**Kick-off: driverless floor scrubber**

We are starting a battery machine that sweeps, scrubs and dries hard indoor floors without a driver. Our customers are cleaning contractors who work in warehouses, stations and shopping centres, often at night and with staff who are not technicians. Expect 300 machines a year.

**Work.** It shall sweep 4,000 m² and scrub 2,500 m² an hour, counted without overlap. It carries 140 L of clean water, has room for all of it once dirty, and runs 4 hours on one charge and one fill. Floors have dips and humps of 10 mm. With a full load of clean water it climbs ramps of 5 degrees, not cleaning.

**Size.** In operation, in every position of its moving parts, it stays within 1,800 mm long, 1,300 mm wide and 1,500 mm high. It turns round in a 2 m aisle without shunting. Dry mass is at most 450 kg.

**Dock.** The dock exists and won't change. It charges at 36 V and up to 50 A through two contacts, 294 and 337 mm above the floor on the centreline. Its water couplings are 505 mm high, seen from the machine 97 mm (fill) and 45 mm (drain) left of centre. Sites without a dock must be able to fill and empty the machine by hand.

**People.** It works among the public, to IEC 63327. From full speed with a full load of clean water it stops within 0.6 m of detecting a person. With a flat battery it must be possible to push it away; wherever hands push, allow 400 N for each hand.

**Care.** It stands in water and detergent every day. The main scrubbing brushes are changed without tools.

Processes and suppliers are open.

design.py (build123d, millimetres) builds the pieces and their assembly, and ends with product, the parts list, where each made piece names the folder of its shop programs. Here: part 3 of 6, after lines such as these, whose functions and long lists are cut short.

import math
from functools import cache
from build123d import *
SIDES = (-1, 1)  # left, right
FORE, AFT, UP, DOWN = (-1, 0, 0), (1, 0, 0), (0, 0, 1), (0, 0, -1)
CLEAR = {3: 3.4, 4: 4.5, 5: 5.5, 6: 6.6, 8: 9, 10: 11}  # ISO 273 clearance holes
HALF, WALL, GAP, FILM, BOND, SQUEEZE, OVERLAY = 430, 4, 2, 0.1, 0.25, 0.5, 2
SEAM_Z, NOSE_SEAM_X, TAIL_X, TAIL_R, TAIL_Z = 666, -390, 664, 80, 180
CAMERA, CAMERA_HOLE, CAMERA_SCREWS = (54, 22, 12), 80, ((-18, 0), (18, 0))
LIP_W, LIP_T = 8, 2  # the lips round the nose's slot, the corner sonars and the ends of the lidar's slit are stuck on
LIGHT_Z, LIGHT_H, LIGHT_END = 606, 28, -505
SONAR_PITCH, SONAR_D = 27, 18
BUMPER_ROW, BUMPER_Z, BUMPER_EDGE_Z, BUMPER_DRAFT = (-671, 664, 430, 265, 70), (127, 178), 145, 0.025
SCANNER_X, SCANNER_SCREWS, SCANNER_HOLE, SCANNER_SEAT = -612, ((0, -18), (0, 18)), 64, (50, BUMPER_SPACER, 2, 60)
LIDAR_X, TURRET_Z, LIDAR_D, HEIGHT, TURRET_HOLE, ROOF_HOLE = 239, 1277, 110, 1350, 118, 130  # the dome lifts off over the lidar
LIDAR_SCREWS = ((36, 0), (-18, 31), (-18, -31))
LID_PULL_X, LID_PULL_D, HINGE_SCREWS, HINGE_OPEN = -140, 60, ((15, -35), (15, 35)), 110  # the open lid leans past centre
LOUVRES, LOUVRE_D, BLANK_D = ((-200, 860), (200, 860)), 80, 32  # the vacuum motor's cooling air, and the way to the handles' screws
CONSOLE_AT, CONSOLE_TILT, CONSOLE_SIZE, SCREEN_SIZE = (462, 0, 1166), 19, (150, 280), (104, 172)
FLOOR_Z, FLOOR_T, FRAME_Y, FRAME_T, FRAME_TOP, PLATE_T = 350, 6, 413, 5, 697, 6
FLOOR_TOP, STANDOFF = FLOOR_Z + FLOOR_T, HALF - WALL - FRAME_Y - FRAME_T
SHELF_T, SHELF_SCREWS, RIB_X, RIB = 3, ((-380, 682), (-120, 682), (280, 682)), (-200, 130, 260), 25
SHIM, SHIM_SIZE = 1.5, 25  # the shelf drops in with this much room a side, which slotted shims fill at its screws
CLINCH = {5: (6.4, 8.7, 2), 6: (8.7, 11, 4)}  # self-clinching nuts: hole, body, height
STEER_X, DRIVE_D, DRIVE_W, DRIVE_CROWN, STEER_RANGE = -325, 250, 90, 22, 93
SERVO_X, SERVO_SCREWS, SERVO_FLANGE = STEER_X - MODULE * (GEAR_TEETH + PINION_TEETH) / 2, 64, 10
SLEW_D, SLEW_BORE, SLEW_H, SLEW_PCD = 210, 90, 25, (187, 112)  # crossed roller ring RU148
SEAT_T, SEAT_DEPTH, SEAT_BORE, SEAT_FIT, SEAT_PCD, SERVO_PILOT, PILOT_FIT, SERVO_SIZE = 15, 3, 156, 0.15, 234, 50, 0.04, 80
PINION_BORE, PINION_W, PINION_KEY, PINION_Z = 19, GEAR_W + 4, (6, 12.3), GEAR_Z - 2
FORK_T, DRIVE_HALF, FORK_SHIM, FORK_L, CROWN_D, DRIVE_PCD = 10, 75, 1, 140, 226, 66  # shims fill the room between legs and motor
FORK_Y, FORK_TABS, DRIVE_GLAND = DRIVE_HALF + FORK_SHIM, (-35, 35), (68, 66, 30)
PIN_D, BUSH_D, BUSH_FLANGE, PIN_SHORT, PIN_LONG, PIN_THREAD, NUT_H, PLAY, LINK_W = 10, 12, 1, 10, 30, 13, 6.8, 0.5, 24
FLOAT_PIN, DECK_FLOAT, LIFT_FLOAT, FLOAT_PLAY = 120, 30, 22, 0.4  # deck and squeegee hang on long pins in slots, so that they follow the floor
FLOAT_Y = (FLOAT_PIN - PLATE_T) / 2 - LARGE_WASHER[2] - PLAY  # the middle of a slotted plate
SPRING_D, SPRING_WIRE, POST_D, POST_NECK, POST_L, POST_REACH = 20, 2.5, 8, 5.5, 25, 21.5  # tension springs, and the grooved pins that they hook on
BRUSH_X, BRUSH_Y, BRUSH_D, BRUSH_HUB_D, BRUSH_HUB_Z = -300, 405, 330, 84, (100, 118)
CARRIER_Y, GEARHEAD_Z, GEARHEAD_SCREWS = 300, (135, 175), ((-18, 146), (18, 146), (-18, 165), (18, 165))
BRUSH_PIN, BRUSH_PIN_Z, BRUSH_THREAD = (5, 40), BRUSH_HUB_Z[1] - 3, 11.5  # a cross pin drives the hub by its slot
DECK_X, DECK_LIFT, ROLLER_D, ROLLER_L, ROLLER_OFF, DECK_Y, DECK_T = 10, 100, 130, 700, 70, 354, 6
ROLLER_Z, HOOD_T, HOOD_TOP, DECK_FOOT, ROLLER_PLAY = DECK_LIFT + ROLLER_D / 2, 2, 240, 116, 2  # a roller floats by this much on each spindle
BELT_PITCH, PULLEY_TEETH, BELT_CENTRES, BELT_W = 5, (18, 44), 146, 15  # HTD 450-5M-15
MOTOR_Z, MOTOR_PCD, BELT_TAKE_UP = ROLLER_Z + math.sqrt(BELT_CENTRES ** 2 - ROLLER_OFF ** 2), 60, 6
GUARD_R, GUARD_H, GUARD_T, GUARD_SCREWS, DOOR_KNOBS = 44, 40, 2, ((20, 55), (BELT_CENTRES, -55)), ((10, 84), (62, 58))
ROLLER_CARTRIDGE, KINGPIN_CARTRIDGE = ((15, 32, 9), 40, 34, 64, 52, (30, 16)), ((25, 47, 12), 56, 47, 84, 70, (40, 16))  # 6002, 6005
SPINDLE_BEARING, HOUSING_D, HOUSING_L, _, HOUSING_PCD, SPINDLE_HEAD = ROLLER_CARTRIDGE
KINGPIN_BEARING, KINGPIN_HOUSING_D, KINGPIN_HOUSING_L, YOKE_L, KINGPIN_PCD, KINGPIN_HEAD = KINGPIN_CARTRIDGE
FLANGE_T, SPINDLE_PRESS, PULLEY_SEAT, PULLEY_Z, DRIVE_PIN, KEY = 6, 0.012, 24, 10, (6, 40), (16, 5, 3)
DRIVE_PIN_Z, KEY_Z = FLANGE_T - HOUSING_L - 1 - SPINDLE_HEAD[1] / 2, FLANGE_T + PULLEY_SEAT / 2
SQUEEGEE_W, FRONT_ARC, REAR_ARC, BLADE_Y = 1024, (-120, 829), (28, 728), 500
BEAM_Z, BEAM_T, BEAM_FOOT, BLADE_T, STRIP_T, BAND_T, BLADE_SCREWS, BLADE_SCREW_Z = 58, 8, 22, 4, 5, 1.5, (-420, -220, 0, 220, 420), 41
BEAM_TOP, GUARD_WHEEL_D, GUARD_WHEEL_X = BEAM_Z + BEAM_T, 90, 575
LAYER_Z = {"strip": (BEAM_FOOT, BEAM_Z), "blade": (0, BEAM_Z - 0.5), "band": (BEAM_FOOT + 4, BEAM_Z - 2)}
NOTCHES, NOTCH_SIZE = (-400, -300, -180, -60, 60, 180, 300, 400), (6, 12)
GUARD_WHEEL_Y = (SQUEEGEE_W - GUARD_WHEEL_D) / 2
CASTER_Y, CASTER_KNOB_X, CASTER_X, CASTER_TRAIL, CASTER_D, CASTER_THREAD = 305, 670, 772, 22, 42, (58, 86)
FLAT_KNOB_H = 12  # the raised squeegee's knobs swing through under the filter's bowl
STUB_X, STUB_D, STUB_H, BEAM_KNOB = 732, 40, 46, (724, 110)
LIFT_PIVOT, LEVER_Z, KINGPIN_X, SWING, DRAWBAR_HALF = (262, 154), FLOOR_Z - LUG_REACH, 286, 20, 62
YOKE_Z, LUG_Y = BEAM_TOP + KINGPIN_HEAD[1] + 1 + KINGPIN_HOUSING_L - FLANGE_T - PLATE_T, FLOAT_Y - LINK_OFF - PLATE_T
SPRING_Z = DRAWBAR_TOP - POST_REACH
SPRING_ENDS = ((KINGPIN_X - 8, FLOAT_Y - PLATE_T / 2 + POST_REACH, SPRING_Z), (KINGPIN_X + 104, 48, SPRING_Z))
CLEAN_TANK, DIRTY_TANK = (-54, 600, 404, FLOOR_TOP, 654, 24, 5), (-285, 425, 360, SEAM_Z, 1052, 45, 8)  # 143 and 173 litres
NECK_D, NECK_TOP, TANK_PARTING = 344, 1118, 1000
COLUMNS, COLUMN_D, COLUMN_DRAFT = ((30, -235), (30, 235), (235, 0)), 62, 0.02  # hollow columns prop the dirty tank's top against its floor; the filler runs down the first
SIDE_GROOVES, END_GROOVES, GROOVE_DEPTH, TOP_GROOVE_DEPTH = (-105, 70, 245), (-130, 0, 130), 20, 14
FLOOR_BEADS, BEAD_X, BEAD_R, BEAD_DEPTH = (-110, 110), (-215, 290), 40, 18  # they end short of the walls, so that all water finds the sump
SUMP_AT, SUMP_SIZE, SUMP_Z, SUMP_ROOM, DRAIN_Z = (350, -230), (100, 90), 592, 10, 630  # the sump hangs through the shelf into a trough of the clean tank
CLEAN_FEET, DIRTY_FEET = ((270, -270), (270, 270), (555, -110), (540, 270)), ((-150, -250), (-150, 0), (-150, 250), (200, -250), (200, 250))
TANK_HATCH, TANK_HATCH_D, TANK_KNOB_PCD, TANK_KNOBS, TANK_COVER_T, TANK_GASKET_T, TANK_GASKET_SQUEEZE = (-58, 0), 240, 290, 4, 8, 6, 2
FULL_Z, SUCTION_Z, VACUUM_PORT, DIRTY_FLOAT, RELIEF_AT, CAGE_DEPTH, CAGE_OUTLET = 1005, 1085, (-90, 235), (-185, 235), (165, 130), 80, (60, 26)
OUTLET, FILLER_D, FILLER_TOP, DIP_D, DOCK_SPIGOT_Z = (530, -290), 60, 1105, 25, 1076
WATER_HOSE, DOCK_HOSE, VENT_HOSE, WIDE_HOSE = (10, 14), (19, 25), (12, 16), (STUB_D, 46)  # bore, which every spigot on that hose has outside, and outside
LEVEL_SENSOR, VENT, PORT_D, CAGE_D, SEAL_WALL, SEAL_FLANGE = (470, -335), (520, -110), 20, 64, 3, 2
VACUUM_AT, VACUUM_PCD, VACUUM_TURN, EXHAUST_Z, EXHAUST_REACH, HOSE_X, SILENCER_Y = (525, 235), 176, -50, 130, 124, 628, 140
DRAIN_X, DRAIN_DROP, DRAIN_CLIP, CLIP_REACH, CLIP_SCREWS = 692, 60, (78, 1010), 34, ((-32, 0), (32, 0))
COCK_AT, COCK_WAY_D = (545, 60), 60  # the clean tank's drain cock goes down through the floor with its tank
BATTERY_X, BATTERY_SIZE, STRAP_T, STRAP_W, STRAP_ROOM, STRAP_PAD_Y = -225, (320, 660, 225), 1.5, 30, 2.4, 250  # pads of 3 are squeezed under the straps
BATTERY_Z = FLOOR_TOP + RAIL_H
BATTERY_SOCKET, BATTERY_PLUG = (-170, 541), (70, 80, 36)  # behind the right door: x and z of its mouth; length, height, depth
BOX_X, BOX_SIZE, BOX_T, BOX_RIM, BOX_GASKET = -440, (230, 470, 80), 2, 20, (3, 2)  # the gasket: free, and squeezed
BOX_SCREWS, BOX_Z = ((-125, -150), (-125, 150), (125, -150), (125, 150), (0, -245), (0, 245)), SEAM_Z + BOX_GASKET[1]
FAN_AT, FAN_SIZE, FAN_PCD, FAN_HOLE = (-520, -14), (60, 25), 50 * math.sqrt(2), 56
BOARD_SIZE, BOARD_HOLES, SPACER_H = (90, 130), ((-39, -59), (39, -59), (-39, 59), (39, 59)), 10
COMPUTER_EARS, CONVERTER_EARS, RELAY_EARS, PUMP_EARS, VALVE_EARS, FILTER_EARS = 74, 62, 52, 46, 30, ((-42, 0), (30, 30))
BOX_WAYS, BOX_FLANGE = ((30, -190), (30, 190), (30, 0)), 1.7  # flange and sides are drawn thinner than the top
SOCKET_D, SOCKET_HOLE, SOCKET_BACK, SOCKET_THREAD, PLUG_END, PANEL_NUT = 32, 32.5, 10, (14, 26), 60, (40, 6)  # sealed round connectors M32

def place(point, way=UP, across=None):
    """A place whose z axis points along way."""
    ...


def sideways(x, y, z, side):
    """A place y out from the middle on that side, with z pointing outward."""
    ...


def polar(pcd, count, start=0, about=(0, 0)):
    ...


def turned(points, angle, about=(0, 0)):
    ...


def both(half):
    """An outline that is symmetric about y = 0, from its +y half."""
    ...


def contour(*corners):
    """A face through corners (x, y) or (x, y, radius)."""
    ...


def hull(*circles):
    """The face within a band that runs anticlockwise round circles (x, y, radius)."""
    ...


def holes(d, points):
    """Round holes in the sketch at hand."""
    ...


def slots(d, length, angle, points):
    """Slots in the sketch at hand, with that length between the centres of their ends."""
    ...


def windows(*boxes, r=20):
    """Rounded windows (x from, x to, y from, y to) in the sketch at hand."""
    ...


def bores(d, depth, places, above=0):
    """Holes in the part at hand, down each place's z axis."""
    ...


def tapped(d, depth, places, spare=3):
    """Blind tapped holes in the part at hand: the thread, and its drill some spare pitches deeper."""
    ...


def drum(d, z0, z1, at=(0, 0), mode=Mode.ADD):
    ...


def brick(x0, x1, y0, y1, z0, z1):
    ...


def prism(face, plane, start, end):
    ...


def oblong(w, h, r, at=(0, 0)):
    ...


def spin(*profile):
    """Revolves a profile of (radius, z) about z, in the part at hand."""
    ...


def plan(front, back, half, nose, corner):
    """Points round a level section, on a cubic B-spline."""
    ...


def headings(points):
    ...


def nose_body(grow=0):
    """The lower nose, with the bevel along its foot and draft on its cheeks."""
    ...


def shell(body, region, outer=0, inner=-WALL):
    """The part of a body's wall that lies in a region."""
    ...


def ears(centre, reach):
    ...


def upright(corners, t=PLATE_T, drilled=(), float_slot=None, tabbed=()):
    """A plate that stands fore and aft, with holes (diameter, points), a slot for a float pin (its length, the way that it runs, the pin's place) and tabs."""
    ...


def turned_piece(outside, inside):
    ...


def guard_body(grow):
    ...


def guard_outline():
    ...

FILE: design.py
@cache
def make_belt_guard():
    with BuildPart() as p:
        add(guard_body(GUARD_T))
        add(guard_body(0), mode=Mode.SUBTRACT)
        add(prism(guard_outline(), Plane.XY, 0, GUARD_H), mode=Mode.INTERSECT)
        bores(CLEAR[5], GUARD_T, [Pos(x, y, GUARD_T) for x, y in GUARD_SCREWS])
    return p.part


def housing_profiles(cartridge):
    (_, outside, width), body, length, flange, _, _ = cartridge
    seat, top, foot, r = (outside - SPINDLE_PRESS) / 2, FLANGE_T, FLANGE_T - length, body / 2
    return (((r - 0.8, foot), (r, foot + 0.8), (r, 0), (flange / 2, 0), (flange / 2, top - 0.5), (flange / 2 - 0.5, top)),
            ((seat + 0.5, foot), (seat, foot + 0.5), (seat, foot + width), (seat - 2, foot + width), (seat - 2, top - width), (seat, top - width), (seat, top - 0.5), (seat + 0.5, top)))


def housing_holes(cartridge):
    return [Pos(x, y, FLANGE_T) for x, y in polar(cartridge[4], 4, 45)]


@cache
def make_bearing_housing(cartridge):
    with BuildPart() as p:
        add(turned_piece(*housing_profiles(cartridge)))
        bores(CLEAR[5], FLANGE_T, housing_holes(cartridge))
    return p.part


def spindle_profile(cartridge, extra=0):
    bearing, _, length, _, _, (head_d, head_l) = cartridge
    seat, head, r = FLANGE_T - length, head_d / 2, bearing[0] / 2
    foot, end = seat - 1 - head_l, FLANGE_T + extra - 0.3
    return ((head - 1, foot), (head, foot + 1), (head, seat - 1), (r + 2, seat - 1), (r + 2, seat), (r, seat), (r, end - 0.6), (r - 0.6, end))


def make_spindle(keyed):
    """The rollers' drive and idler spindles."""
    profile = spindle_profile(ROLLER_CARTRIDGE, PULLEY_SEAT * keyed)
    with BuildPart() as p:
        spin((0, profile[0][1]), *profile, (0, profile[-1][1]))
        tapped(6, 13, [Pos(0, 0, profile[-1][1])])
        bores(DRIVE_PIN[0], SPINDLE_HEAD[0], [place((SPINDLE_HEAD[0] / 2, 0, DRIVE_PIN_Z), AFT)])
        if keyed:
            with BuildSketch(Plane.YZ.offset(SPINDLE_BEARING[0] / 2)):
                with Locations((0, KEY_Z)):
                    SlotOverall(KEY[0], KEY[1], rotation=90)  # DIN 6885 key 5 x 5 x 16
            extrude(amount=-KEY[2], mode=Mode.SUBTRACT)
    return p.part


# Squeegee

def layer_radii(rear, layer):
    """Inner and outer radius of a blade's "strip", of the "blade", or of its "band"."""
    r, way = (REAR_ARC[1], 1) if rear else (FRONT_ARC[1], -1)
    depths = {"strip": (-STRIP_T, 0), "blade": (0, BLADE_T), "band": (BLADE_T, BLADE_T + BAND_T)}[layer]
    return sorted(r + way * depth for depth in depths)


def arc_angle(rear, y):
    return math.degrees(math.asin(y / (REAR_ARC if rear else FRONT_ARC)[1]))


def on_arc(rear, y, r, z):
    """A place on a blade's arc, about the arc's centre, with z pointing away from the suction channel."""
    (x, y), = turned([(1, 0)], arc_angle(rear, y))
    return place((r * x, r * y, z), (x, y, 0) if rear else (-x, -y, 0), UP)


def make_blade_layer(rear, layer):
    (r0, r1), (z0, z1), sweep_angle = layer_radii(rear, layer), LAYER_Z[layer], arc_angle(rear, BLADE_Y)
    with BuildPart() as p:
        revolve(Plane.XZ.rotated((0, 0, -sweep_angle)) * contour((r0, z0), (r1, z0), (r1, z1), (r0, z1)), Axis.Z, 2 * sweep_angle)
        bores(5 if layer == "strip" else CLEAR[5], 5, [on_arc(rear, y, (r0 + r1) / 2, BLADE_SCREW_Z) for y in BLADE_SCREWS], 5)
        if layer == "blade" and not rear:
            add([on_arc(rear, y, r0, 0) * brick(-1, NOTCH_SIZE[1], -NOTCH_SIZE[0] / 2, NOTCH_SIZE[0] / 2, -6, 2) for y in NOTCHES], mode=Mode.SUBTRACT)
    return p.part


def beam_taps():
    return [(x, side * y) for side in SIDES for x, y in (BEAM_KNOB, (CASTER_KNOB_X, CASTER_Y), (GUARD_WHEEL_X, GUARD_WHEEL_Y))]


def make_beam():
    rims = [turned([(arc[1] + out, 0)], k * arc_angle(rear, BLADE_Y), (arc[0], 0))[0] for rear, arc, out in ((False, FRONT_ARC, -6), (True, REAR_ARC, 6)) for k in (-1, 0, 1)]
    with BuildPart() as p:
        with BuildSketch():
            with BuildLine():
                ThreePointArc(*rims[:3])
                ThreePointArc(*rims[3:])
                Line(rims[0], rims[3])
                Line(rims[2], rims[5])
            make_face()
            holes(STUB_D - 4, [(STUB_X, 0)])
            holes(8, beam_taps())
        extrude(amount=BEAM_T)
    return p.part


def make_suction_stub():
    with BuildPart() as p:
        with BuildSketch():
            Circle(STUB_D / 2)
            holes(STUB_D - 4, [(0, 0)])
        extrude(amount=STUB_H)
    return p.part


def make_kingpin():
    profile = spindle_profile(KINGPIN_CARTRIDGE)
    with BuildPart() as p:
        spin((0, profile[0][1]), *profile, (0, profile[-1][1]))
        tapped(10, 20, [Pos(0, 0, profile[-1][1])])
    return p.part


def make_drawbar():
    x, y = BEAM_KNOB  # the knobs slip out of their open slots if the squeegee catches
    with BuildPart() as p:
        with BuildSketch():
            add(contour(*both(((KINGPIN_X - 40, 44, 36), (KINGPIN_X + 24, 44, 20), (KINGPIN_X + 60, DRAWBAR_HALF, 20), (475, DRAWBAR_HALF, 40), (x + 16, y + 24, 10),
                               (x + 16, y + 4.5), (x - 4.5, y + 4.5, 4.4), (x - 4.5, y - 4.5, 4.4), (x + 16, y - 4.5), (x + 16, 30, 6), (STUB_X - 32, 30, 20)))))
            holes(KINGPIN_HEAD[0] + 0.2, [(KINGPIN_X, 0)])
            holes(POST_D, [(SPRING_ENDS[1][0], side * SPRING_ENDS[1][1]) for side in SIDES])
            windows((550, 665, -48, 48), r=30)
        extrude(amount=BEAM_T)
    return p.part


def make_yoke():
    with BuildPart() as p:
        with BuildSketch():
            Rectangle(YOKE_L, 2 * FLOAT_Y - PLATE_T)
            holes(KINGPIN_HOUSING_D + 0.3, [(0, 0)])
            holes(5, polar(KINGPIN_PCD, 4, 45))
        extrude(amount=PLATE_T)
    return p.part


def make_lift_lever():
    x, post, low, back = LIFT_PIVOT[0], SPRING_ENDS[0][0], YOKE_Z - 8, KINGPIN_X + YOKE_L / 2 + 2
    corners = ((x - 20, low, 6), (post - 12, low, 8), (post - 12, SPRING_Z - 12, 10), (post + 12, SPRING_Z - 12, 10), (post + 12, low, 8), (back, low, 4), (back, YOKE_Z + 14, 4),
               (x + 26, 180, 30), (x + LIFT_FLOAT + 14, LEVER_Z + 14, 12), (x - 14, LEVER_Z + 14, 12))
    return upright(corners, drilled=[(BUSH_D, [LIFT_PIVOT]), (POST_D, [(post, SPRING_Z)])], float_slot=(LIFT_FLOAT, 0, (x, LEVER_Z)))


def make_caster_bracket():
    """The caster's stem screws up or down in it to set the blades' bend, and the wing knob locks it."""
    with BuildPart() as p:
        with BuildSketch():
            with Locations(((CASTER_X - CASTER_KNOB_X) / 2, 0)):
                SlotCenterToCenter(CASTER_X - CASTER_KNOB_X, 32)
            holes(CLEAR[8], [(0, 0)])
            holes(8, [(CASTER_X - CASTER_KNOB_X, 0)])
        extrude(amount=BEAM_T)
    return p.part


def guard_wheel_profiles():
    r, top = GUARD_WHEEL_D / 2, PIN_LONG - 2 * PLAY
    return ((r - 2, 0), (r, 2), (r, 18), (r - 2, 20), (10, 20), (10, top)), ((5.6, 0), (5.1, 0.5), (5.1, top - 0.5), (5.6, top))


def make_guard_wheel():
    return turned_piece(*guard_wheel_profiles())


def make_spring(length):
    with BuildPart() as p:
        with BuildSketch():
            Circle(SPRING_D / 2)
            holes(SPRING_D - 2 * SPRING_WIRE, [(0, 0)])
        extrude(amount=length)
    return p.part


# Tanks and the electronics cover

def groove(grow, *corners):
    face = contour(*corners)
    return Face(face.outer_wire().offset_2d(-grow)) if grow else face

def sump_body(room):
    """The sump, or with room round it the window and the trough that it hangs in."""
    with BuildPart() as p:
        with BuildSketch(Plane.XY.offset(SUMP_Z - room)):
            add(oblong(SUMP_SIZE[0] + 2 * room, SUMP_SIZE[1] + 2 * room, 18 + room, SUMP_AT))
        extrude(amount=SEAM_Z + 20 - SUMP_Z + room)
        fillet(p.edges().group_by(Axis.Z)[0], 12 + room)
    return p.part


def clean_tank_body(grow=0):
    x0, x1, half, z0, z1, r, _ = CLEAN_TANK
    wide = SUMP_SIZE[1] / 2 + SUMP_ROOM - grow
    trough = brick(RIB_X[2] + grow, x1 + 60, SUMP_AT[1] - wide, SUMP_AT[1] + wide, SUMP_Z - 4 + grow, z1 + 60)
    trough = trough.fillet(16 - grow, trough.edges())
    with BuildPart() as p:
        add(brick(x0 - grow, x1 + grow, -half - grow, half + grow, z0 - grow, z1 + grow))
        fillet(p.edges(), r + grow)
        for x in RIB_X[1:]:  # grooves stiffen the top and clear the shelf's ribs
            add(prism(groove(grow, (x - 60, z1 + 24), (x - 16, z1 - 20, 12), (x + 16, z1 - 20, 12), (x + 60, z1 + 24)), Plane.XZ, -half - 5, half + 5), mode=Mode.SUBTRACT)
        grooved = p.part
        add(trough, mode=Mode.SUBTRACT)
        fillet(new_edges(grooved, trough, combined=p.part), 12 + grow)
    return p.part


def groove_section(depth):
    return (-38 - depth / 2, 20), (-18, -depth, 12), (18, -depth, 12), (38 + depth / 2, 20)


def column(grow):
    """What the mould's two cones take out of the tank."""
    z0, z1, r = DIRTY_TANK[3] - grow, DIRTY_TANK[4] + grow, COLUMN_D / 2 - grow
    foot, head = (r + COLUMN_DRAFT * abs(z - TANK_PARTING) for z in (z0, z1))
    return Solid.revolve(Plane.XZ * contour((0, z0 - 5), (foot + 14, z0 - 5), (foot + 14, z0), (foot, z0, 12 + grow), (r, TANK_PARTING), (head, z1, 12 + grow), (head + 14, z1),
                                            (head + 14, z1 + 5), (0, z1 + 5)), 360, Axis.Z)


def bead(y, grow):
    r, (x0, x1) = BEAD_R - grow, BEAD_X
    section = hull(((x0 - x1) / 2, 0, r), ((x1 - x0) / 2, 0, r)) & oblong(2 * (x1 - x0), 2 * r, 0, (0, r))
    return Pos((x0 + x1) / 2, y, SEAM_Z + BEAD_DEPTH - BEAD_R) * Solid.revolve(section.face(), 360, Axis.X)


def dirty_tank_body(grow=0):
    """Grooves, beads, columns and the neck stiffen it against the vacuum."""
    x0, x1, half, z0, z1, r, _ = DIRTY_TANK
    section, neck = groove_section(GROOVE_DEPTH), NECK_D / 2 + grow
    sides = [[(x + u, side * (half + v), *corner) for u, v, *corner in section] for side in SIDES for x in SIDE_GROOVES]
    ends = [[(x + way * v, y + u, *corner) for u, v, *corner in section] for x, way in ((x0, -1), (x1, 1)) for y in END_GROOVES]
    across = [(SIDE_GROOVES[-1] + u, z1 + v, *corner) for u, v, *corner in groove_section(TOP_GROOVE_DEPTH)]
    collar = contour((0, z1 - 20), (neck + 15, z1 - 20), (neck + 15, z1 + grow), (neck, z1 + grow, 6 - grow), (neck, NECK_TOP + grow, 12 + grow), (0, NECK_TOP + grow))
    beads, sump = [bead(y, grow) for y in FLOOR_BEADS], sump_body(grow)
    with BuildPart() as p:
        add(brick(x0 - grow, x1 + grow, -half - grow, half + grow, z0 - grow, z1 + grow))
        fillet(p.edges() - p.edges().group_by(Axis.Z)[0], r + grow)
        add([prism(groove(grow, *corners), Plane.XY, z0 - 5, z1 + 5) for corners in sides + ends], mode=Mode.SUBTRACT)
        fillet(p.edges().group_by(Axis.Z)[0], 16 + grow)
        add(sump)
        fillet(p.faces().filter_by(Plane.XY).sort_by(Axis.Z)[1].inner_wires()[0].edges(), 6 - grow)
        add(Pos(TANK_HATCH) * Solid.revolve(Plane.XZ * collar, 360, Axis.Z))
        add(prism(groove(grow, *across), Plane.XZ, -half - 5, half + 5), mode=Mode.SUBTRACT)
        add([*beads, *(Pos(at) * column(grow) for at in COLUMNS)], mode=Mode.SUBTRACT)
    return p.part


def tank_inserts(tank, feet):
    return [place((x, y, tank[3]), DOWN) for x, y in feet]


def hatch_inserts():
    return [Pos(x, y, NECK_TOP) for x, y in polar(TANK_KNOB_PCD, TANK_KNOBS, 45, TANK_HATCH)]


def suction_place():
    return place((TANK_HATCH[0] + NECK_D / 2, 0, SUCTION_Z), AFT, (0, 1, 0))


def tank_ports():
    """The fittings that pull out: the tank that each is in, its diameter, and where its seal sits."""
    clean, dirty = (lambda at, z=tank[4]: Pos(*at, z) for tank in (CLEAN_TANK, DIRTY_TANK))
    return {"Float switch": ("Dirty", PORT_D, dirty(DIRTY_FLOAT)), "Relief valve": ("Dirty", PORT_D, dirty(RELIEF_AT)),
            "Level sensor": ("Clean", PORT_D, clean(LEVEL_SENSOR)), "Vent": ("Clean", PORT_D, clean(VENT)), "Filler": ("Clean", FILLER_D, clean(COLUMNS[0])),
            "Float cage": ("Dirty", CAGE_D, dirty(VACUUM_PORT)), "Dip tube": ("Dirty", DIP_D, dirty(SUMP_AT)),
            "Drain pipe": ("Dirty", STUB_D, place((SUMP_AT[0] + SUMP_SIZE[0] / 2, SUMP_AT[1], DRAIN_Z), AFT, DOWN))}


def port_holes(name):
    return [(d + 2 * SEAL_WALL, [at]) for tank_name, d, at in tank_ports().values() if tank_name == name]


def clean_tank_holes():
    return [(PORT_D, [*tank_inserts(CLEAN_TANK, CLEAN_FEET), *(place((*at, CLEAN_TANK[3]), DOWN) for at in (OUTLET, COCK_AT))]), *port_holes("Clean")]


def dirty_tank_holes():
    return [(PORT_D, [*tank_inserts(DIRTY_TANK, DIRTY_FEET), *hatch_inserts()]), (TANK_HATCH_D, [Pos(*TANK_HATCH, NECK_TOP)]), (STUB_D, [suction_place()]), *port_holes("Dirty")]


def tank(body, wall, openings):
    with BuildPart() as p:
        add(body())
        add(body(-wall), mode=Mode.SUBTRACT)
        for d, places in openings:
            bores(d, wall + 2, places)
    return p.part


def make_clean_tank():
    return tank(clean_tank_body, CLEAN_TANK[6], clean_tank_holes())


def make_dirty_tank():
    return tank(dirty_tank_body, DIRTY_TANK[6], dirty_tank_holes())


def make_tank_cover():
    with BuildPart() as p:
        with BuildSketch():
            Circle(TANK_KNOB_PCD / 2 + 16)
            holes(CLEAR[8], polar(TANK_KNOB_PCD, TANK_KNOBS, 45))
        extrude(amount=TANK_COVER_T)
    return p.part


def make_tank_gasket():
    """Closed-cell EPDM sponge."""
    with BuildPart() as p:
        with BuildSketch():
            Circle(TANK_KNOB_PCD / 2 + 14)
            holes(TANK_HATCH_D + 20, [(0, 0)])
            holes(CLEAR[8], polar(TANK_KNOB_PCD, TANK_KNOBS, 45))
        extrude(amount=TANK_GASKET_T)
    return p.part


def box_body(grow):
    """The hollow of the electronics cover, on its flange."""
    (length, width, height), flange = BOX_SIZE, grow * BOX_FLANGE / BOX_T
    with BuildPart() as p:
        with BuildSketch(Plane.XY.offset(flange)):
            RectangleRounded(length + 2 * flange, width + 2 * flange, 24 + flange)
        extrude(amount=height + grow - flange, taper=4)
        fillet(p.edges().group_by(Axis.Z)[-1], 10 + grow)
        add(brick(-length / 2 - 70, length / 2 + 70, -width / 2 - 70, width / 2 + 70, -10, flange))
        fillet(p.faces().filter_by(Plane.XY).sort_by(Axis.Z)[1].inner_wires()[0].edges(), 4 - 0.7 * grow)
    return p.part


def box_rim():
    return oblong(BOX_SIZE[0] + 2 * BOX_RIM, BOX_SIZE[1] + 2 * BOX_RIM, 0)


def make_electronics_cover():
    top = BOX_SIZE[2] + BOX_T
    with BuildPart() as p:
        add(box_body(BOX_T))
        add(box_body(0), mode=Mode.SUBTRACT)
        add(prism(box_rim(), Plane.XY, 0, top), mode=Mode.INTERSECT)
        bores(CLEAR[5], BOX_FLANGE, [Pos(x, y, BOX_FLANGE) for x, y in BOX_SCREWS])
        bores(SOCKET_HOLE, BOX_T + 1, [Pos(x, y, top) for x, y in BOX_WAYS])
    return p.part


def make_box_gasket():
    """Closed-cell EPDM sponge."""
    with BuildPart() as p:
        with BuildSketch():
            add(box_rim())
            RectangleRounded(BOX_SIZE[0] + 6, BOX_SIZE[1] + 6, 27, mode=Mode.SUBTRACT)
            holes(CLEAR[5], BOX_SCREWS)
        extrude(amount=BOX_GASKET[0])
    return p.part


def make_power_board():
    with BuildPart() as p:
        with BuildSketch():
            Rectangle(*BOARD_SIZE)
            holes(3.2, BOARD_HOLES)
        extrude(amount=1.6)
    return p.part


# Standard parts

def socket(size, top, depth):
    add(prism(contour(*polar(size / math.cos(math.pi / 6), 6)), Plane.XY, top - depth, top + 1), mode=Mode.SUBTRACT)


@cache
def make_cap_screw(d, length):  # ISO 4762
    head, key = {3: (5.5, 2.5), 4: (7, 3), 5: (8.5, 4), 6: (10, 5), 8: (13, 6), 10: (16, 8)}[d]
    with BuildPart() as p:
        spin((0, -length), (d / 2 - 0.5, -length), (d / 2, 0.5 - length), (d / 2, 0), (head / 2, 0), (head / 2, 0.9 * d), (head / 2 - 0.1 * d, d), (0, d))
        socket(key, d, 0.55 * d)
    return p.part


@cache
def make_button_screw(d, length):  # ISO 7380
    head, key = {3: (5.7, 2), 4: (7.6, 2.5), 5: (9.5, 3), 6: (10.5, 4), 8: (14, 5)}[d]
    with BuildPart() as p:
        spin((0, -length), (d / 2 - 0.5, -length), (d / 2, 0.5 - length), (d / 2, 0), (head / 2, 0), (head / 2, 0.1 * d), (0.38 * head, 0.38 * d), (0.23 * head, 0.55 * d), (0, 0.55 * d))
        socket(key, 0.55 * d, 0.35 * d)
    return p.part


@cache
def make_nut(d, flats, height):
    with BuildPart() as p:
        with BuildSketch():
            RegularPolygon(flats / 2, 6, major_radius=False)
            holes(d, [(0, 0)])
        extrude(amount=height)
    return p.part


@cache
def make_lock_nut(d):  # ISO 10511
    flats, height, collar = {4: (7, 3.2, 5), 8: (13, 6.8, 9.2)}[d]
    with BuildPart() as p:
        add(make_nut(d, flats, height))
        spin((d / 2, height), (0.47 * flats, height), (0.4 * flats, collar), (d / 2, collar))
    return p.part


@cache
def make_clinch_nut(d):
    shank, body, height = CLINCH[d]
    with BuildPart() as p:
        spin((d / 2, -0.9), (shank / 2, -0.9), (shank / 2, 0), (body / 2, 0), (body / 2, height), (d / 2, height))
    return p.part


@cache
def make_pad_insert():
    with BuildPart() as p:
        spin((2, -STANDOFF), (2.5, -STANDOFF), (2.5, 0), (2, 0))
    return p.part


def make_shim():
    with BuildPart() as p:
        with BuildSketch():
            RectangleRounded(SHIM_SIZE, SHIM_SIZE, 2)
            slots(CLEAR[6], SHIM_SIZE, 0, [(SHIM_SIZE / 2, 0)])
        extrude(amount=SHIM)
    return p.part


def make_foot(d, height):
    with BuildPart() as p:
        drum(d, -height, 0)
    return p.part


def make_o_ring(bore, cord):
    with BuildPart() as p:
        Torus((bore + cord) / 2, cord / 2)
    return p.part


@cache
def make_ring(inside, outside, length):
    """Washers, spacer sleeves, and with no bore magnets and dowels."""
    with BuildPart() as p:
        spin((inside / 2, 0), (outside / 2, 0), (outside / 2, length), (inside / 2, length))
    return p.part


@cache
def make_race(size, outer):
    bore, outside, width = size
    middle = bore + 0.32 * (outside - bore)
    land, seat, edge = ((middle + 0.1) / 2, outside / 2, -0.4) if outer else (middle / 2, bore / 2, 0.4)
    with BuildPart() as p:
        spin((land, 0), (seat + edge, 0), (seat, 0.4), (seat, width - 0.4), (seat + edge, width), (land, width))
    return p.part


@cache
def make_shoulder_screw(length):  # ISO 7379
    with BuildPart() as p:
        spin((0, -PIN_THREAD), (3.5, -PIN_THREAD), (4, 0.5 - PIN_THREAD), (4, 0), (PIN_D / 2 - 0.01, 0), (PIN_D / 2 - 0.01, length), (8, length), (8, length + 6.5), (7.5, length + 7), (0, length + 7))
        socket(5, length + 7, 4)
    return p.part


@cache
def make_bush():
    flange, top = PLAY + BUSH_FLANGE, PIN_SHORT - PLAY
    with BuildPart() as p:
        spin((PIN_D / 2 + 0.03, PLAY), (9, PLAY), (9, flange), (BUSH_D / 2 + 0.02, flange), (BUSH_D / 2 + 0.02, top), (PIN_D / 2 + 0.03, top))
    return p.part


@cache
def make_star_knob(d, length, flat=False):  # DIN 6336, or a flat one of the same diameter
    r, height = {6: (16, 20), 8: (20, FLAT_KNOB_H if flat else 25)}[d]
    with BuildPart() as p:
        spin((0, -length), (d / 2, -length), (d / 2, 0), (1.1 * d, 0), (1.1 * d, 0.5 * height), (r, 0.65 * height), (r, height, 2), (0, height))
        bores(0.6 * r, 0.55 * height, [Pos(x, y, height) for x, y in polar(2.2 * r, 7)])
    return p.part


def make_wing_knob():
    with BuildPart() as p:
        spin((4, 0), (12, 0), (12, 12, 3), (4, 12))
        for angle in (0, 90):
            wings = contour((-8, 4), (8, 4), (28, 8, 5), (30, 25, 5), (19, 25, 4), (15, 14, 4), (-15, 14, 4), (-19, 25, 4), (-30, 25, 5), (-28, 8, 5))
            add(prism(wings, Plane.XZ.rotated((0, 0, angle)), -3.5, 3.5))
        drum(8, 0, 30, mode=Mode.SUBTRACT)
    return p.part


def make_key():
    with BuildPart() as p:
        with BuildSketch(Plane.YZ.offset(SPINDLE_BEARING[0] / 2 - KEY[2])):
            SlotOverall(KEY[0], KEY[1], rotation=90)
        extrude(amount=KEY[1])
    return p.part


def make_hex_spacer(d, flats, height, stud):
    with BuildPart() as p:
        add(make_nut(d, flats, height))
        drum(d, -stud, height - 2 * d - 2)
    return p.part


# Bought drives

def make_slew_ring(outer):
    with BuildPart() as p:
        if outer:
            spin((75.05, 0), (SLEW_D / 2, 0), (SLEW_D / 2, SLEW_H - 1), (SLEW_D / 2 - 1, SLEW_H), (75.05, SLEW_H), (75.05, 16.55), (80.05, 16.55), (80.05, 8.45), (75.05, 8.45))
        else:
            spin((SLEW_BORE / 2, 0), (75, 0), (75, 8.5), (80, 8.5), (80, 16.5), (75, 16.5), (75, SLEW_H), (SLEW_BORE / 2, SLEW_H))
        bores(8, SLEW_H, [Pos(x, y, SLEW_H) for x, y in polar(SLEW_PCD[not outer], 6, 30)])
    return p.part


def make_drive_motor():
    """z is its axle, and y points down."""
    back, out, up = DRIVE_GLAND
    with BuildPart() as p:
        half = ((46, DRIVE_HALF), (46, 64), (66, 58), (66, DRIVE_W / 2 + 4), (82, DRIVE_W / 2 + 4), (82, DRIVE_W / 2 + 0.1), (70, DRIVE_W / 2 + 0.1))
        spin((0, DRIVE_HALF), *both(half), (0, -DRIVE_HALF))
        add([Rot(0, 0, 30 * k) * brick(60, 80, -2, 2, z, z + 9) for k in range(12) for z in (DRIVE_W / 2 + 3, -DRIVE_W / 2 - 12)])
        add(brick(40, back + 10, -up, 0, out - 10, out + 8))  # terminal box
        add([brick(-100, -40, -6, 6, out, out + 6), Solid.make_cylinder(8, 22, Plane((-96, 0, out + 3), z_dir=FORE))])  # the brake's hand release, which latches over centre
        bores(8, 14, [place((x, y, k * DRIVE_HALF), (0, 0, k)) for k in SIDES for x, y in polar(DRIVE_PCD, 4, 45)])
    return p.part


def make_drive_wheel():
    r, half = DRIVE_D / 2, DRIVE_W / 2
    with BuildPart() as p:
        spin(*both(((70.05, half), (88, half), (88, half - 6), (96, half - 6), (96, half - 1), (101, half - 1), (101, half), (r, half, DRIVE_CROWN))))
    return p.part


def motor_cavity(d, z0, z1, shaft, end):
    """The room in which a bought motor's rotor turns, and its shaft's way out."""
    drum(d + 0.1, z0 - 0.1, z1 + 0.1, mode=Mode.SUBTRACT)
    drum(shaft + 0.1, min(z0, end), max(z1, end), mode=Mode.SUBTRACT)


def make_servo():
    with BuildPart() as p:
        with BuildSketch():
            RectangleRounded(SERVO_SIZE, SERVO_SIZE, 8)
            holes(CLEAR[6], [(i * SERVO_SCREWS / 2, j * SERVO_SCREWS / 2) for i in SIDES for j in SIDES])
        extrude(amount=SERVO_FLANGE)
        spin((0, 0), (SERVO_PILOT / 2, 0), (SERVO_PILOT / 2, -2.5), (SERVO_PILOT / 2 - 0.5, -3), (0, -3))
        drum(62, SERVO_FLANGE, 92)  # planetary gearbox
        add(prism(oblong(60, 60, 12), Plane.XY, 92, 190))  # motor
        drum(56, 190, 235)  # brake and encoder
        add(brick(-12, 12, 26, 42, 165, 187))  # plug
        motor_cavity(44, 10, 40, 25, -4)
    return p.part


def make_servo_shaft():
    shoulder, end = PINION_Z + PINION_W - FLOOR_Z, PINION_Z - FLOOR_Z + 0.3
    with BuildPart() as p:
        spin((0, end), (PINION_BORE / 2 - 0.02, end), (PINION_BORE / 2 - 0.02, shoulder), (12.5, shoulder), (12.5, 10), (22, 10), (22, 40), (0, 40))
        add(brick(6, PINION_KEY[1] - 0.3, -PINION_KEY[0] / 2 + 0.02, PINION_KEY[0] / 2 - 0.02, end + 2, shoulder - 2))
        bores(6, 14, [place((0, 0, end), DOWN)])
    return p.part


def ram_eye():
    add(prism(Face(Wire.make_circle(11)), Plane.XZ, PLAY - PIN_LONG / 2, PIN_LONG / 2 - PLAY))
    bores(PIN_D + 0.06, PIN_LONG, [sideways(0, PIN_LONG / 2, 0, 1)])


@cache
def make_ram_case(size):
    """A linear actuator's case, hanging from its eye."""
    closed, stroke, case, rod = size
    neck = 36 if case > PIN_LONG else 14
    with BuildPart() as p:
        drum(20, -neck, -8)
        drum(case, 20 - closed, -neck)
        drum(0.9 * case, -neck - 2.4 * case, -neck, (0, -case))  # motor
        add(brick(-0.4 * case, 0.4 * case, -case, 0, -neck - 0.6 * case, -neck))  # gears
        ram_eye()
        drum(rod + 4.1, 24 - closed, 32 - closed + stroke, mode=Mode.SUBTRACT)
        drum(rod + 0.1, -closed, 25 - closed, mode=Mode.SUBTRACT)
    return p.part


@cache
def make_ram_rod(size):
    closed, stroke, case, rod = size
    with BuildPart() as p:
        drum(rod, 8, 24 + stroke)
        drum(rod + 4, 24 + stroke, 32 + stroke)
        ram_eye()
    return p.part


def make_brush_motor():
    """Offset gearhead and motor; y points outward from the carrier."""
    reach, (z0, z1) = CARRIER_Y + PLATE_T - BRUSH_Y, GEARHEAD_Z
    with BuildPart() as p:
        add(prism(contour((-30, reach), (30, reach), (30, -35, 40), (15, 19, 14), (-15, 19, 14), (-30, -35, 40)), Plane.XY, z0, z1))
        drum(60, z1, z1 + 100, (0, -58))
        motor_cavity(24, z0 + 10, z1 - 10, 12, z0 - 1)
        bores(6, 12, [place((x, reach, z), (0, -1, 0)) for x, z in GEARHEAD_SCREWS])
    return p.part


def make_brush_shaft():
    (z0, z1), (foot, top) = GEARHEAD_Z, BRUSH_HUB_Z
    with BuildPart() as p:
        spin((0, foot + 0.3), (6, foot + 0.3), (6, z0 - 8), (6, z0 + 10), (12, z0 + 10), (12, z1 - 10), (0, z1 - 10))
        bores(BRUSH_PIN[0], 14, [place((7, 0, BRUSH_PIN_Z), AFT)])
        bores(6, BRUSH_THREAD, [place((0, 0, foot + 0.3), DOWN)])
    return p.part


@cache
def make_side_brush():
    (foot, top), r, tufts = BRUSH_HUB_Z, BRUSH_HUB_D / 2, 48
    half, reach = BRUSH_PIN[0] / 2 + 0.05, BRUSH_PIN[1] / 2 + 1
    tuft = Solid.make_loft([Wire.make_polygon([(x - deep, -wide, z), (x, -wide, z), (x, wide, z), (x - deep, wide, z)])
                            for x, deep, wide, z in ((BRUSH_D / 2, 26, 8, 0), (r - 4, 9, 1.6, foot + 1))], ruled=True)
    with BuildPart() as p:
        spin((0, foot), (r, foot), (r, foot + 8), (r - 10, top - 2), (r - 14, top), (0, top))
        add([Rot(0, 0, 360 * k / tufts) * tuft for k in range(tufts)])
        drum(12.1, 0, top + 1, mode=Mode.SUBTRACT)
        add(brick(-reach, reach, -half, half, BRUSH_PIN_Z - BRUSH_PIN[0] / 2, top + 1), mode=Mode.SUBTRACT)  # the screw draws the hub up against the pin
    return p.part


def make_roller_motor():
    with BuildPart() as p:
        spin((0, -190), (36, -190), (45, -172), (45, 0), (16, 0), (16, 3), (0, 3))
        motor_cavity(50, -150, -30, 12, 4)
        bores(6, 12, [Pos(x, y, 0) for x, y in polar(MOTOR_PCD, 4, 45)])
    return p.part


def make_roller_rotor():
    top = DECK_T + FLANGE_T + PULLEY_SEAT - 0.3
    with BuildPart() as p:
        spin((0, -150), (25, -150), (25, -30), (6, -30), (6, top), (0, top))
        add(brick(5, 7, -7, 7, DECK_T + PULLEY_Z, top), mode=Mode.SUBTRACT)  # drive flat
        bores(6, 14, [Pos(0, 0, top)])
    return p.part


def pulley_radius(teeth):
    return teeth * BELT_PITCH / (2 * math.pi) - 0.57


@cache
def make_pulley(large):
    teeth, top = PULLEY_TEETH[large], FLANGE_T + PULLEY_SEAT
    r = pulley_radius(teeth)
    with BuildPart() as p:
        spin((0, PULLEY_Z), (r + 3, PULLEY_Z), (r + 3, PULLEY_Z + 1.5), (r, PULLEY_Z + 1.5), (r, top - 1.5), (r + 3, top - 1.5), (r + 3, top), (0, top))
        bores(3, top - PULLEY_Z - 3, [Pos(x, y, top - 1.5) for x, y in polar(2 * r - 1.2, teeth)])
        if large:
            drum(20, FLANGE_T, PULLEY_Z)
            drum(SPINDLE_BEARING[0] + 0.03, 0, top, mode=Mode.SUBTRACT)
            add(brick(0, 9.8, -KEY[1] / 2 - 0.02, KEY[1] / 2 + 0.02, 0, top), mode=Mode.SUBTRACT)
        else:
            add(Solid.make_cylinder(6.02, top) & brick(-7, 5.02, -7, 7, 0, top), mode=Mode.SUBTRACT)
    return p.part


def make_belt():
    small, large = (pulley_radius(teeth) + 0.02 for teeth in PULLEY_TEETH)
    with BuildPart() as p:
        with BuildSketch(Plane.XY.offset(PULLEY_Z + 2.5)):
            for grow, mode in ((1.7, Mode.ADD), (0, Mode.SUBTRACT)):
                add(hull((0, 0, large + grow), (BELT_CENTRES, 0, small + grow)), mode=mode)
        extrude(amount=BELT_W, dir=UP)
    return p.part


@cache
def make_roller():
    socket_floor = DECK_Y + 1.5 * DECK_T + spindle_profile(ROLLER_CARTRIDGE)[0][1] - ROLLER_PLAY
    mouth = socket_floor + SPINDLE_HEAD[1]
    with BuildPart() as p:
        with BuildSketch():
            add(contour(*(q for k in range(12) for q in turned([(32, -5), (ROLLER_D / 2 - 1, -11), (ROLLER_D / 2 - 1, 11), (32, 5)], 30 * k))))
        extrude(amount=ROLLER_L / 2, both=True)
        for k in SIDES:
            end = place((0, 0, 0), (0, 0, k), AFT)
            add([end * Solid.make_cylinder(SPINDLE_HEAD[0] / 2 + 0.05, 40, Plane.XY.offset(socket_floor)), end * Solid.make_cylinder(HOUSING_D / 2 + 3, 40, Plane.XY.offset(mouth)),
                 end * brick(-22, 22, -3.1, 3.1, socket_floor + 4, mouth + 1)], mode=Mode.SUBTRACT)
    return p.part


def make_caster_stem():
    with BuildPart() as p:
        spin((0, 44), (7, 44), (7, 46), (5, 46), (5, 54), (14, 54), (14, CASTER_THREAD[0]), (4, CASTER_THREAD[0]), (4, CASTER_THREAD[1]), (0, CASTER_THREAD[1]))
    return p.part


def make_caster_fork():
    with BuildPart() as p:
        drum(28, 46.1, 53.9)
        for y in (-12.1, 10.1):
            add(prism(contour((-10, 50), (CASTER_TRAIL - 6, 13, 5), (CASTER_TRAIL + 9, 13, 5), (CASTER_TRAIL + 4, 50, 8)), Plane.XZ, y, y + 2))
        add(brick(-10, 20, -11, 11, 47, 50))
        add(Solid.make_cylinder(3, 28, Plane(sideways(CASTER_TRAIL, -14, CASTER_D / 2, 1))))
        drum(10.1, 40, 60, mode=Mode.SUBTRACT)
    return p.part


def make_caster_wheel():
    with BuildPart() as p:
        spin(*both(((3.04, 10), (7, 10), (7, 7), (14, 7), (14, 9), (CASTER_D / 2, 9, 4))))
    return p.part


def make_lid_hinge(moving):
    way = -1 if moving else 1
    with BuildPart() as p:
        add(brick(*sorted((way * 3.2, way * 22)), -50, 50, -3, -1))
        for y0, y1 in ((-19.9, 19.9),) if moving else ((-50, -20), (20, 50)):
            add([prism(Face(Wire.make_circle(2.9)), Plane.XZ, y0, y1), brick(*sorted((way * 1.5, way * 4)), y0, y1, -2.4, -1)])
        if moving:
            add(Rot(0, -HINGE_OPEN, 0) * brick(0, 7, -10, 10, -3, -1.6))  # stop
        else:
            add(brick(0, 9, -11, 11, -4, 0), mode=Mode.SUBTRACT)
        add(prism(Face(Wire.make_circle(1.53 if moving else 1.5)), Plane.XZ, -30, 30), mode=Mode.SUBTRACT if moving else Mode.ADD)
        bores(CLEAR[4], 2, [Pos(way * x, y, -1) for x, y in HINGE_SCREWS])
    return p.part


# Bought sensors, lights and electrics

def make_lidar():
    top, r = HEIGHT - TURRET_Z, LIDAR_D / 2
    with BuildPart() as p:
        spin((0, 0), (r - 4, 0), (r - 4, 48), (r, 48), (r, top, 3), (0, top))
        bores(5, 10, [place((x, y, 0), DOWN) for x, y in LIDAR_SCREWS])
    return p.part


def make_scanner():
    with BuildPart() as p:
        spin((0, 0), (28, 0), (28, 9), (24, 11), (24, 48, 3), (0, 48))
        bores(4, 9, [place((x, y, 0), DOWN) for x, y in SCANNER_SCREWS])
    return p.part


@cache
def make_camera():
    with BuildPart() as p:
        add(prism(oblong(*CAMERA[:2], 2), Plane.XY, -CAMERA[2], 0))
        bores(8, 0.5, [Pos(x, 0, 0) for x in (-18, 0, 18)])
        bores(3, 7, [place((x, y, -CAMERA[2]), DOWN) for x, y in CAMERA_SCREWS])
    return p.part


@cache
def make_sonar():
    with BuildPart() as p:
        with BuildSketch(Plane.XY.offset(0.1)):
            SlotCenterToCenter(SONAR_PITCH, 27)
        extrude(amount=1.6)
        for k in SIDES:
            drum(SONAR_D - 2 * FILM, -9, 1, (k * SONAR_PITCH / 2, 0))
            drum(21, 1, 3.2, (k * SONAR_PITCH / 2, 0))
            drum(13, 2, 4, (k * SONAR_PITCH / 2, 0), Mode.SUBTRACT)
    return p.part


def make_sonar_lip():
    with BuildPart() as p:
        with BuildSketch(Plane.XY.offset(FILM)):
            SlotCenterToCenter(SONAR_PITCH, SONAR_PITCH + 4 + LIP_W)
            SlotCenterToCenter(SONAR_PITCH, SONAR_PITCH + 4, mode=Mode.SUBTRACT)
        extrude(amount=LIP_T)
    return p.part


def make_plug(d, inside, flange=0, outside=0, bore=0, spigot=None):
    """A part that is pushed into a round hole: its shank, its flange, the length and diameter of what stands out beyond that, and its bore."""
    r = (spigot or d - 2) / 2
    rim = ((flange / 2, 0.1), (flange / 2, 2), (r, 2)) if flange else ()
    with BuildPart() as p:
        spin((bore / 2, -inside), (d / 2 - 1, -inside), (d / 2 + 0.04, 1 - inside), (d / 2 + 0.04, 0.1 if flange else outside), *rim,
             *([(r, 2 + outside)] if flange and outside else []), (bore / 2, 2 + outside if flange else outside))
    return p.part


def make_louvre():
    with BuildPart() as p:
        add(make_plug(LOUVRE_D - BOND, 10, LOUVRE_D + 12))
        for y in range(-30, 31, 10):
            half = math.sqrt((LOUVRE_D / 2 - 3) ** 2 - (abs(y) + 3) ** 2)
            add(brick(-half, half, y - 3, y + 3, -10, 2), mode=Mode.SUBTRACT)
    return p.part


@cache
def make_harness_socket():
    """Its flange bears on the wall's far side."""
    r, top = SOCKET_D / 2, SOCKET_THREAD[1]
    with BuildPart() as p:
        spin((0, -SOCKET_BACK), (r - 2, -SOCKET_BACK), (r - 2, -3), (r + 4, -3), (r + 4, 0), (r, 0), (r, top), (0, top))
    return p.part


@cache
def make_harness_plug():
    r, (start, top) = SOCKET_D / 2, SOCKET_THREAD
    with BuildPart() as p:
        spin((0, top), (r, top), (r, start), (r + 4, start), (r + 4, top + 8), (r + 1, top + 11), (r + 1, PLUG_END, 2), (0, PLUG_END))
    return p.part


def make_fan():
    size, height = FAN_SIZE
    with BuildPart() as p:
        with BuildSketch():
            RectangleRounded(size, size, 4)
            holes(CLEAR[4], polar(FAN_PCD, 4, 45))
            holes(FAN_HOLE, [(0, 0)])
        extrude(amount=height)
        drum(26, 2, height)
        add([Rot(0, 0, 90 * k) * brick(0, size / 2 - 1, -1.5, 1.5, height - 3, height) for k in range(4)])
    return p.part


@cache
def make_spring_post():  # DIN 1469
    r, neck, low, high = POST_D / 2 + 0.02, POST_NECK / 2, POST_REACH - 1.5, POST_REACH + 1.5
    with BuildPart() as p:
        spin((0, 0), (r - 0.5, 0), (r, 0.5), (r, low), (neck, low), (neck, high), (r, high), (r, POST_L), (0, POST_L))
    return p.part


@cache
def make_grommet(d, t):
    return make_plug(d + 0.4, t + 2, d + 6, 0, d - 4)


@cache
def make_tank_seal(d):
    """A top-hat grommet, drawn at its free size: tank and fitting squeeze its wall by a sixth."""
    inside, outside, lip = d / 2 - 0.3, d / 2 + SEAL_WALL + 0.3, DIRTY_TANK[6] + 0.2
    with BuildPart() as p:
        spin((inside, SEAL_FLANGE), (outside + 4, SEAL_FLANGE), (outside + 4, 0), (outside, 0), (outside, -lip), (outside + 0.7, -lip), (outside - 1, -lip - 4), (inside, -lip - 4))
    return p.part


@cache
def make_tank_insert():
    with BuildPart() as p:
        add(make_plug(PORT_D, 21))
        drum(8, -17, 0, mode=Mode.SUBTRACT)
    return p.part


def make_level_sensor():
    depth = CLEAN_TANK[4] - CLEAN_TANK[3] - 8
    with BuildPart() as p:
        add(make_plug(PORT_D, 20, PORT_D + 10, 6))
        drum(8, -depth, -20)
        drum(PORT_D - 1, 2 - depth, 26 - depth)  # float
    return p.part


def make_lid_pull():
    with BuildPart() as p:
        add(make_plug(LID_PULL_D - BOND, 16, LID_PULL_D + 8))
        drum(LID_PULL_D - 6, -14, 3, mode=Mode.SUBTRACT)
    return p.part


def make_stop_button(head):
    with BuildPart() as p:
        if head:
            spin((0, 8), (7, 8), (7, 22), (21, 22), (21, 31, 6), (0, 33))
        else:
            spin((0, -48), (10, -48), (10, -16), (11, -16), (11, 0), (15, 0), (15, 18), (7.05, 18), (7.05, 8), (0, 8))
    return p.part


def make_key_switch(key):
    with BuildPart() as p:
        if key:
            drum(14, 0, 6)
            add(prism(oblong(22, 18, 6, (0, 14)), Plane.XZ, -1.2, 1.2))
        else:
            spin((0, -40), (10, -40), (10, -16), (11, -16), (11, 0), (15, 0), (14, 4), (7.05, 4), (7.05, 0), (0, 0))
    return p.part


def make_screen():
    with BuildPart() as p:
        add(prism(oblong(*SCREEN_SIZE, 4), Plane.XY, FILM, 2))
        add(prism(oblong(SCREEN_SIZE[0] - 11, SCREEN_SIZE[1] - 11, 3), Plane.XY, -4, 1))
    return p.part


def make_light_strip():
    band = contour((-720, LIGHT_Z - LIGHT_H / 2), (LIGHT_END, LIGHT_Z - LIGHT_H / 2, 12), (LIGHT_END, LIGHT_Z + LIGHT_H / 2, 12), (-720, LIGHT_Z + LIGHT_H / 2))
    with BuildPart() as p:
        add(shell(nose_body, prism(band, Plane.XZ, -450, 450), 2.5, FILM))
    return p.part


def make_safety_edge():
    lean = math.degrees(BUMPER_DRAFT)
    points, section = plan(*BUMPER_ROW), contour(*turned([(FILM, -14)], lean), (25, -14, 13), (25, 14, 13), *turned([(FILM, 14)], lean))
    planes = [Plane(p + Vector(0, 0, BUMPER_EDGE_Z), x_dir=way.cross(Vector(UP)), z_dir=-way) for p, way in zip(points, headings(points)) if p.X < -435]
    with BuildPart() as p:
        add(Solid.make_loft([(plane * section).outer_wire() for plane in planes]))
    return p.part


def eared(length, width, height, reach):
    """A case on a flange with two screw holes along y."""
    with BuildPart() as p:
        with BuildSketch():
            RectangleRounded(min(length, 40), 2 * reach + 14, 4)
            holes(CLEAR[5], ears((0, 0), reach))
        extrude(amount=3)
        add(prism(oblong(length, width, 4), Plane.XY, 0, height))
    return p.part


@cache
def make_finned_unit(length, width, height, reach):
    """Motor drivers, the computer and the converter."""
    with BuildPart() as p:
        add(eared(length, width, height, reach))
        add([brick(-length, length, y - 2, y + 2, height - 6, height) for y in range(-int(width / 2) + 10, int(width / 2) - 5, 10)], mode=Mode.SUBTRACT)
        add(brick(length / 2 - 1, length / 2 + 8, -0.35 * width, 0.35 * width, 8, 22))  # plugs
    return p.part


def make_switchgear(length, height, reach):
    """Contactor, fuse holders and safety relay."""
    with BuildPart() as p:
        add(eared(length, 2 * reach - 22, height, reach))
        for y in (-20, 20):
            drum(12, height, height + 8, (0, y))
    return p.part


def battery_plug_nose(grow):
    """As the battery sees it."""
    (x, z), (_, height, depth), end = BATTERY_SOCKET, BATTERY_PLUG, BATTERY_SIZE[1] / 2
    return brick(x - BATTERY_X, x - BATTERY_X + 25, end + 5 - grow, end + depth - 5 + grow, z - BATTERY_Z - height / 2 + 5 - grow, z - BATTERY_Z + height / 2 - 5 + grow)


def battery_plug_body(start, end):
    (x, z), (_, height, depth) = BATTERY_SOCKET, BATTERY_PLUG
    return prism(oblong(depth, height, 4, ((BATTERY_SIZE[1] + depth) / 2 + 1, z - BATTERY_Z)), Plane.YZ, x - BATTERY_X + start, x - BATTERY_X + end)


def make_battery():
    with BuildPart() as p:
        add(brick(-BATTERY_SIZE[0] / 2, BATTERY_SIZE[0] / 2, -BATTERY_SIZE[1] / 2, BATTERY_SIZE[1] / 2, 0, BATTERY_SIZE[2]))
        fillet(p.edges() - p.edges().group_by(Axis.Z)[0], 8)
        add(Pos(0, -2, 0) * battery_plug_body(0, 55))  # socket
        add(battery_plug_nose(0), mode=Mode.SUBTRACT)
    return p.part

def make_battery_plug():
    with BuildPart() as p:
        add([battery_plug_body(-BATTERY_PLUG[0], 0), battery_plug_nose(0.02)])
    return p.part


# Bought water and air parts

def make_pump():
    with BuildPart() as p:
        add(eared(90, 50, 12, PUMP_EARS))
        add(Solid.make_cylinder(32, 140, Plane((-70, 0, 42), z_dir=AFT)))
        add(Solid.make_cylinder(WATER_HOSE[0] / 2, 100, Plane((50, -50, 42), z_dir=(0, 1, 0))))
    return p.part


def make_valve():
    with BuildPart() as p:
        add(eared(36, 36, 34, VALVE_EARS))
        drum(30, 34, 70)
        add(Solid.make_cylinder(WATER_HOSE[0] / 2, 76, Plane((-38, 0, 22), z_dir=AFT)))
    return p.part


def make_drain_cock():
    """Drawn shut, with its handle aft. A hose is pushed on its tail to empty the clean tank."""
    with BuildPart() as p:
        add(make_plug(PORT_D, 6, 26, 120, 13, DOCK_HOSE[0]))
        drum(32, 40, 76)
        add(brick(0, 19, -4, 4, 54, 62))
        add(brick(18, 23, -14, 14, 53, 63))
    return p.part


def make_filter():
    depth = FLOOR_Z - 180  # the raised squeegee's guard wheel swings through below
    with BuildPart() as p:
        with BuildSketch(Plane.XY.offset(-3)):
            add(hull((*FILTER_EARS[0], 10), (0, 0, 20), (*FILTER_EARS[1], 10)))
            holes(CLEAR[5], FILTER_EARS)
        extrude(amount=3)
        spin((0, 0), (29, 0), (29, -60), (27, -60), (27, -depth, 8), (0, -depth))
        add([Solid.make_cylinder(WATER_HOSE[0] / 2, 44, Plane((0, 0, z), z_dir=way)) for z, way in ((-66, (-1, 1.4, 0)), (-40, (0, 1, 0)))])
    return p.part


def elbow(d, bore, r, drop):
    """Leaves the origin along z, and turns toward x until it is drop from the z axis."""
    with BuildPart() as p:
        with BuildLine(Plane.XZ) as path:
            FilletPolyline((0, 0), (0, r + 1), (drop, r + 1), radius=r)
        with BuildSketch():
            Circle(d / 2)
            holes(bore, [(0, 0)])
        sweep(path=path.line)
    return p.part


def make_vacuum_motor():
    """Its exhaust leaves along x and turns down."""
    r = WIDE_HOSE[0] / 2
    exhaust = place((EXHAUST_REACH - 27, 0, EXHAUST_Z), AFT, DOWN) * elbow(2 * r, 2 * r - 6, 26, DRAIN_DROP)
    with BuildPart() as p:
        with BuildSketch():
            Circle(VACUUM_PCD / 2 + 10)
            holes(CLEAR[6], polar(VACUUM_PCD, 3, 60))
        extrude(amount=3)
        spin((0, 3), (48, 3), (48, 92), (72, 98), (72, 172, 10), (r, 172), (r, 196), (r - 3, 196), (r - 3, 160), (0, 160))
        add([Solid.make_cylinder(r, EXHAUST_REACH - 27, Plane((0, 0, EXHAUST_Z), z_dir=AFT)), exhaust])
    return p.part


def make_silencer():
    """Hangs under the floor by its threaded spigot, and blows at the ground."""
    r = WIDE_HOSE[0] / 2
    with BuildPart() as p:
        spin((r - 3, 44), (r, 44), (r, 0), (30, 0), (30, -110, 4), (r - 3, -110))
    return p.part


def make_rubber_mount():
    with BuildPart() as p:
        spin((0, -8), (3, -8), (3, 0), (10, 0), (10, 20), (3, 20), (3, 11), (0, 11))
    return p.part
